**Background**

Network installers fit patch panels and switches in 19-inch racks. Loose patch cords hang from their plugs, strain the contacts and cover the ports. Installers need a 1U horizontal cable organizer, mounted above or below such a unit, that carries the cords to the sides of the rack.

**Goals**

- Take cords of 5 to 7.5 mm diameter, laid in and lifted out while both ends stay plugged in. No straight pull may free a cord.
- Hold at least 16 cords of 6 mm at every support.
- Support the cords at least every 100 mm across the rack, and lead them up or down along the posts at both ends.
- Carry 50 N of cords in all. Any support must also take a 10 N tug up, down, sideways or forward without lasting set.
- Come out from the front without moving a neighbour.

**Constraints**

- Rack to EIA-310 / IEC 60297: panel width 482.6 mm, unit pitch 44.45 mm, M6 fixings on 465.1 x 31.75 mm, 450 mm clear between posts. The organizer stays within its own unit height.
- At most 55 mm ahead of the posts, for the door, and 560 mm wide there.
- Under 0.45 kg.
- Indoors, +5 to +70 °C. Light grey, RAL 7035. No edge may cut a cord.
- 10,000 a year. This is a cheap accessory, bought on price.
- The maker is a regional rack-accessory firm with cutting, pressing, bending, welding, machining, painting and assembly. Its suppliers offer mouldings, castings, extrusions, wire forms, strip parts and fasteners.

## Design

**What the cords ask for**

Two load cases matter: 50 N of cord weight spread over the width, and a 10 N tug on one ring. The tug is worst at the front of a ring, where its lever is longest. Height is tight as well, because everything, rings included, must stay within 44.45 mm.

**Open rings on a plain panel**

A slotted duct with a cover would hold the cords, but the cover has to come off for every change. Closed rings need a plug threaded through each one. Open rings on a panel avoid both.

The simplest open ring has two front lips in one plane with a gap between them. For a 7.5 mm cord that gap must be about 8 mm, and a forward tug then pulls the cord straight out. I put one lip behind the other instead and let them overlap. A cord goes under the outer lip, up between the two, and over the inner one. It has no latch, and no straight pull brings out a cord that rests on the short arm.

**Five rings across, two turned at the ends**

The end rings start 211 mm either side of the middle. Three rings between them would stand about 105 mm apart, centre to centre, over the limit. Four would meet the spacing but carry 12.5 N each. Five carry 10 N each, the same as the tug. They stand 80 mm apart. The last leaves 44 mm clear to the end ring's arm, room for the cords to turn.

At each end the same ring is turned by 90 degrees to lead cords up or down. Set inboard, it would send them across the neighbours' ports, so I put it in front of the ear, between the two rack screws. Its strip is 13.5 mm wide and the slot centres are 31.75 mm apart. That leaves 9.1 mm from a screw's axis to the ring's edge, enough for a 12 mm head and a driver. The ring overhangs the panel by 8.7 mm a side, making 500 mm overall.

**The ring's sizes**

The outside height is 39 mm. At 43 mm, play on the rack screws and the panel's twist under load would put a ring's edge up to 1.2 mm outside the unit. Two 25 mm lips therefore overlap by 2 x 25 - 39 = 11 mm. The long arm reaches 45 mm and the short one 34 mm. With 1.2 mm strip, the passage is 45 - 1.2 - 34 = 9.8 mm, or about 9.7 mm after painting, which passes a 7.5 mm cord. Above the inner lip there is 12.8 mm to lift it over.

Behind the inner lip the room is 31.6 x 36.6 mm. At 45% fill that holds 1,157 x 0.45 / 28.3 = 18 cords of 6 mm.

The tug sets the thickness. At the outer lip, 10 N acts 43.2 mm from the middle of the base's thickness, giving 432 N·mm. A 13.5 x 1.2 mm strip has a section modulus of 3.24 mm³, so the stress is 133 MPa. Mild steel DC01 typically yields at about 200 MPa, though only 140 may be counted on in design. At 1.0 mm the stress would be 193 MPa, with almost nothing in hand even at 200.

**A thin panel made stiff by its flanges**

A flat 1 mm panel would bow badly: 10 N forward at mid-span, with the ends free to turn, gives 10 x 465³ / (48 x 210,000 x 3.5), nearly 30 mm. Two rear flanges, 10 mm deep overall, raise the second moment of area to about 440 mm⁴ and cut this to 0.2 mm. A flat 1.5 mm sheet would still bow about 8 mm, and with flanges it would bring the organizer to about 0.48 kg, over the limit, so I keep 1 mm with flanges.

The flanges are 446 mm long and pass between the posts with 2 mm a side. Beyond them the ears are flat and lie on the posts. The panel is 42.5 mm high, about 42.6 mm painted. At 43.5 mm, the same play and twist would put the flanges' rear edges 0.3 mm outside the unit. Its slots are 10.5 x 7 mm, which takes up error in post spacing and leaves room for paint around an M6 screw.

**Joining without anything behind the ears**

Clips, screws or rivets would hold the upright rings, but the end rings sit on ears whose rear must lie flat on the posts. A tail or nut there would hold the panel off. Spot welds leave the rear flat and add no parts, so all seven rings get two each. Nuggets of 5 mm stand 24 mm apart on the upright rings and 18 mm apart on the end rings, whose lap on the panel is shorter. The open sides of a ring let an offset electrode reach its base.

Welding needs unpainted steel on both sides, so panel and rings are both DC01 and paint comes last.

**Making 10,000 panels and 70,000 rings**

The panel starts as strip of the blank's width with rounded edges, which become the free edges of the flanges. One press stroke pierces it and crops the ears, and a brake folds the two flanges. This asks for:

- an inside radius of 0.8 mm, as the bends run along the grain;
- holes wider than the sheet is thick; the smallest are 1.5 mm;
- a 2.3 mm deep relief beside each flange end, which reaches 0.5 mm past the 1.8 mm bend zone.

The whole blank is deburred before folding, which adds work to each panel. With only the rims of the ears done, a burr of up to 0.1 mm would stay at the rear of the holes and slots and on the short flange ends, where it can cut the installer's fingers.

On a brake, the rings would need 280,000 bends a year. A multi-slide cuts narrow coil and wraps it round a mandrel in one cycle. It asks for one thickness, one bend radius (0.6 mm inside) and a shape that slides off sideways. The tips have 2 mm corners, and tumbling takes the burr off the edges that cords touch.

The finish is light grey powder, about 70 microns, over the welded assembly. The product has no catalogue parts; the four M6 screws and cage nuts belong to the rack.

**Order of assembly**

1. Lay the panel front up in a fixture pinned in its rack slots.
2. Nest the five upright rings, long arms all on top, and weld them. Four small holes at each base show that the ring is seated.
3. Nest the two end rings, long arms inward, and weld them.
4. Clean, powder coat and cure.
5. Gauge the height over panel and rings, and the slot centres.

**Check against the brief**

- **Cords of 5 to 7.5 mm, laid in while plugged:** to be tested with the tongue in place. The passage is about 9.7 mm, which leaves the folded tongue 2.2 mm beside a 7.5 mm cord.
- **No release by a straight pull:** missed at the worst place. The 11 mm overlap stops a cord that lies behind the inner lip, but a 5 mm cord held against the long arm, above the inner lip's tip, can slip out on a slant, about 68 degrees from straight forward, and a cord of any size that already lies over the passage comes out by a pull toward the short arm. This is likeliest in the end rings, where the cords turn round the long arm and are drawn against it. Each ring needs a moulded tongue on its outer lip that rests on the inner lip's tip, yields to a cord going in and is lifted by a finger to let one out. Its hold has to be tested, and seven more parts raise the price.
- **16 cords per ring:** met, about 18.
- **Support every 100 mm, led off at both ends:** met, 80 mm at most.
- **10 N tug:** missed with the softest DC01. The strip sees 133 MPa, or about 150 when a tug down adds to the cords' weight on a short arm, against 140, and the inside of the tight bends sees about half as much again. The rings need thicker strip or a steel with a higher guaranteed yield, and the welds and the web around them need a pull test.
- **50 N of cords:** to be tested, for the twist described below.
- **Rack fit:** met; 482.6 mm wide, slots on 465.1 x 31.75 mm, 446 mm between the posts.
- **Own unit height:** met by the rings, not shown for the flanges. With 0.1 mm of offset, half a degree of tilt and the paint, a ring's top is 20.06 mm from the middle. The slots also let the panel sit about 0.4 mm high or low on its screws, and under full load there is the twist described below. That puts the rings at 20.06 + 0.4 + 1.0 = 21.46 mm and the flanges' rear edges at 21.32 + 0.4 + 0.3 = 22.02 mm, against 22.22 mm. The 0.2 mm left at the flanges must also cover errors in panel height and fold, and a fold one degree open takes about 0.15 mm. Limits for both have to be set, and the twist measured, before release.
- **Depth and width in front:** met, 46 mm with the panel's thickness, and 500 mm.
- **Mass:** met, about 0.37 kg painted (46,000 mm³ of steel is 361 g).
- **Front removal:** met. Lift out the cords, undo four screws and draw the panel forward by a ring.
- **Temperature and colour:** met by painted steel in RAL 7035; the tongues need a material that keeps its spring at 70 °C, not chosen yet.
- **Edges:** met by tumbled rings, rounded tips and a deburred panel under paint.
- **Low price:** not costed. Deburring the whole blank and fitting seven tongues are extra work on a cheap part.

**Weak spots**

An open channel is soft in twist. With 50 N at mid-depth of the rings, each ear takes 425 N·mm, and the middle turns by roughly 425 x 465 / (4 x 80,000 x 20.2) = 0.03 rad. That lowers the front of a short arm by about 1 mm and lifts the flanges' rear edges by about 0.3 mm, which the heights of rings and panel allow for. The stiffness of the ends should reduce this, but only a loaded sample will show by how much.

A knock of about 15 N at a long arm's tip, or little over 10 N at the lowest yield, starts to bend it for good. There is no bare earthing patch, so an installer who wants bonding puts a toothed washer under a rack screw.

**Slipping cords**

The model that follows does not yet have the tongues. Their material, their grip on the outer lip and the force at which they yield have to be worked out, then tried with cords of 5 and 7.5 mm. They hold up the organizer's release.

design.py (build123d, millimetres) builds the pieces and their assembly, and ends with product, the parts list, where each made piece names the folder of its shop programs. Its other words: bodies: what moves as one, the first standing still; joins: how the copies of a body hold; order: each copy with the way it comes from, and how far; stands: false if it is held, hung or bolted down; mounted: what a wall, door or bench holds; carries: the load of its use; yearly: how many are made in a year; spec: the ratings, loads, sizes and flows of such a product; tools: tool points with their payload.

FILE: design.py
"""19-inch 1U horizontal cable organizer: a flanged panel with seven spot-welded rings."""
from build123d import *


# Panel: its front face lies at y = 0, its flanges point into the rack (-y)
PANEL_W = 482.6                 # EIA-310 / IEC 60297, 19 inch
PANEL_H = 42.5                  # 1U less paint, play on the screws and twist under load
PANEL_T = 1.0
PANEL_BEND_R = 0.8
SLOT_X, SLOT_Z = 465.1, 31.75   # EIA-310 fixing centres, for M6 screws
SLOT_L, SLOT_W = 10.5, 7.0
FLANGE_L = 446.0                # passes the 450 between the posts
FLANGE_D = 10.0
CORNER_R = 2.0                  # ears, flanges and ring tips
RELIEF_W, RELIEF_R = 2.0, 0.5
RELIEF_D = PANEL_BEND_R + PANEL_T + RELIEF_R  # its round end lies past the bend

# Ring: the lips overlap, and a cord winds in between them
RING_T = 1.2
RING_BEND_R = 0.6
RING_W = 13.5
RING_H = 39.0                   # stays within 1U with the same play and twist
LONG_ARM, SHORT_ARM = 45.0, 34.0
LIP = 25.0

# Places of the rings; four small holes on the edges of each base show that it is seated for welding
UPRIGHT_RINGS, RING_PITCH = 5, 80.0
END_RING_X = 211.0              # outside of the long arm; the short arm overhangs the ear
MARK_D, MARK_PITCH = 1.5, 24.0
EAR_MARK_X = PANEL_W / 2 - 7.0  # the outer pair of an end ring

FINISH = "#d5d8d7 paint"        # light grey powder, RAL 7035
COAT_UM = 70                    # film thickness
ARM_LOAD = 10                   # N rated at the tip of one arm

UPRIGHT_X = [(i - (UPRIGHT_RINGS - 1) / 2) * RING_PITCH for i in range(UPRIGHT_RINGS)]
SLOTS = [(i * SLOT_X / 2, k * SLOT_Z / 2) for i in (-1, 1) for k in (-1, 1)]
MARKS = [(x + i * RING_W / 2, k * MARK_PITCH / 2) for x in UPRIGHT_X for i in (-1, 1) for k in (-1, 1)]
MARKS += [(i * x, k * RING_W / 2) for x in (END_RING_X, EAR_MARK_X) for i in (-1, 1) for k in (-1, 1)]


def make_panel():
    """Shallow channel with two flat ears. Origin: the middle of the front face."""
    with BuildPart() as panel:
        # web and flanges
        with BuildSketch(Plane.YZ) as section:
            Rectangle(FLANGE_D, PANEL_H, align=(Align.MAX, Align.CENTER))
            fillet(section.vertices().group_by(Axis.X)[-1], PANEL_BEND_R + PANEL_T)
            with Locations((-PANEL_T, 0)):
                RectangleRounded(2 * FLANGE_D, PANEL_H - 2 * PANEL_T, PANEL_BEND_R,
                                 align=(Align.MAX, Align.CENTER), mode=Mode.SUBTRACT)
        extrude(amount=FLANGE_L / 2, both=True)
        fillet(panel.edges().filter_by(Axis.Z).group_by(Axis.Y)[0], CORNER_R)
        # ears, with a bend relief beside each flange end
        with BuildSketch(Plane.XZ):
            RectangleRounded(PANEL_W, PANEL_H, CORNER_R)
            Rectangle(FLANGE_L, PANEL_H, mode=Mode.SUBTRACT)
            with GridLocations(FLANGE_L + RELIEF_W, PANEL_H, 2, 2):
                RectangleRounded(RELIEF_W, 2 * RELIEF_D, RELIEF_R, mode=Mode.SUBTRACT)
        extrude(amount=PANEL_T)
        # rack slots and ring marks
        with BuildSketch(Plane.XZ):
            with Locations(SLOTS):
                SlotOverall(SLOT_L, SLOT_W)
            with Locations(MARKS):
                Circle(MARK_D / 2)
        extrude(amount=PANEL_T, mode=Mode.SUBTRACT)
    return panel.part


def make_ring():
    """One strip with four bends, long arm on top. Origin: the middle of the base's weld face."""
    top, bottom = RING_H / 2, -RING_H / 2
    with BuildPart() as ring:
        with BuildLine(Plane.YZ) as outside:
            FilletPolyline((LONG_ARM, top - LIP), (LONG_ARM, top), (0, top),
                           (0, bottom), (SHORT_ARM, bottom), (SHORT_ARM, bottom + LIP),
                           radius=RING_BEND_R + RING_T)
        with BuildSketch(Plane.XY.offset(top - LIP)):
            with Locations((0, LONG_ARM)):
                Rectangle(RING_W, RING_T, align=(Align.CENTER, Align.MAX))
        sweep(path=outside.wire())
        # rounded tips spare the cords
        tips = ring.faces().filter_by(Plane.XY).sort_by(SortBy.AREA)[:2]
        fillet(tips.edges().filter_by(Axis.Y), CORNER_R)
    return ring.part


if __name__ == "__main__":
    panel, ring = make_panel(), make_ring()
    mid, end = PANEL_H / 2, END_RING_X + RING_H / 2
    assembly = Compound(children=[
        Location((0, 0, mid)) * panel,  # Panel-1
        *[Location((x, 0, mid)) * ring for x in UPRIGHT_X],  # Ring
        Location((-end, 0, mid), (0, 90, 0)) * ring,  # Ring-6
        Location((end, 0, mid), (0, -90, 0)) * ring,  # Ring-7
    ])

RINGS = [f"Ring-{i + 1}" for i in range(UPRIGHT_RINGS + 2)]
product = {
    "name": "19-inch 1U cable organizer with seven rings",
    "yearly": 10000,
    "pieces": {
        "Panel": {"folder": "panel", "material": "steel DC01", "finish": FINISH},
        "Ring": {"folder": "ring", "material": "steel DC01", "finish": FINISH},
    },
    "bodies": {"frame": ["Panel-1", *RINGS]},
    # a fixture, pinned in the rack slots, nests each ring by its arms and edges within 0.1; an offset electrode
    # sets two spot welds of 5 on the middle line of each base, 24 apart (18 on the end rings)
    "joins": [[name, "Panel-1", "weld"] for name in RINGS],
    "order": [
        {"put": ["Panel-1"]},
        {"put": RINGS[:UPRIGHT_RINGS], "from": [0, 1, 0], "travel": 20},
        {"put": RINGS[UPRIGHT_RINGS:], "from": [0, 1, 0], "travel": 20},
    ],
    "stands": False,
    # by the rack's four M6 screws and cage nuts; a toothed washer under one bonds the panel to its post
    "mounted": ["Panel-1"],
    "carries": [{"on": RINGS[:UPRIGHT_RINGS], "newtons": UPRIGHT_RINGS * ARM_LOAD}],
    "spec": {
        "size": [2 * (END_RING_X + RING_H), FLANGE_D + LONG_ARM, PANEL_H],
        "grams": 370,
        "watts": 0,
        "mates": [["Panel-1", "rack 19 1U"]],
        "swap": {"pull": [0, 1, 0], "grip": "Ring-3", "tools": True},
        "loads": [
            # cords weigh on a short arm, are pulled up against a long one, or outward in an end ring
            {"on": "Ring-3", "newtons": ARM_LOAD, "way": [0, 0, -1],
             "at": [UPRIGHT_X[2], SHORT_ARM - RING_T, (PANEL_H - RING_H) / 2 + RING_T]},
            {"on": "Ring-2", "newtons": ARM_LOAD, "way": [0, 0, 1],
             "at": [UPRIGHT_X[1], LONG_ARM - RING_T, (PANEL_H + RING_H) / 2 - RING_T]},
            {"on": "Ring-7", "newtons": ARM_LOAD, "way": [1, 0, 0],
             "at": [END_RING_X + RING_H - RING_T, SHORT_ARM - RING_T, PANEL_H / 2]},
        ],
    },
}
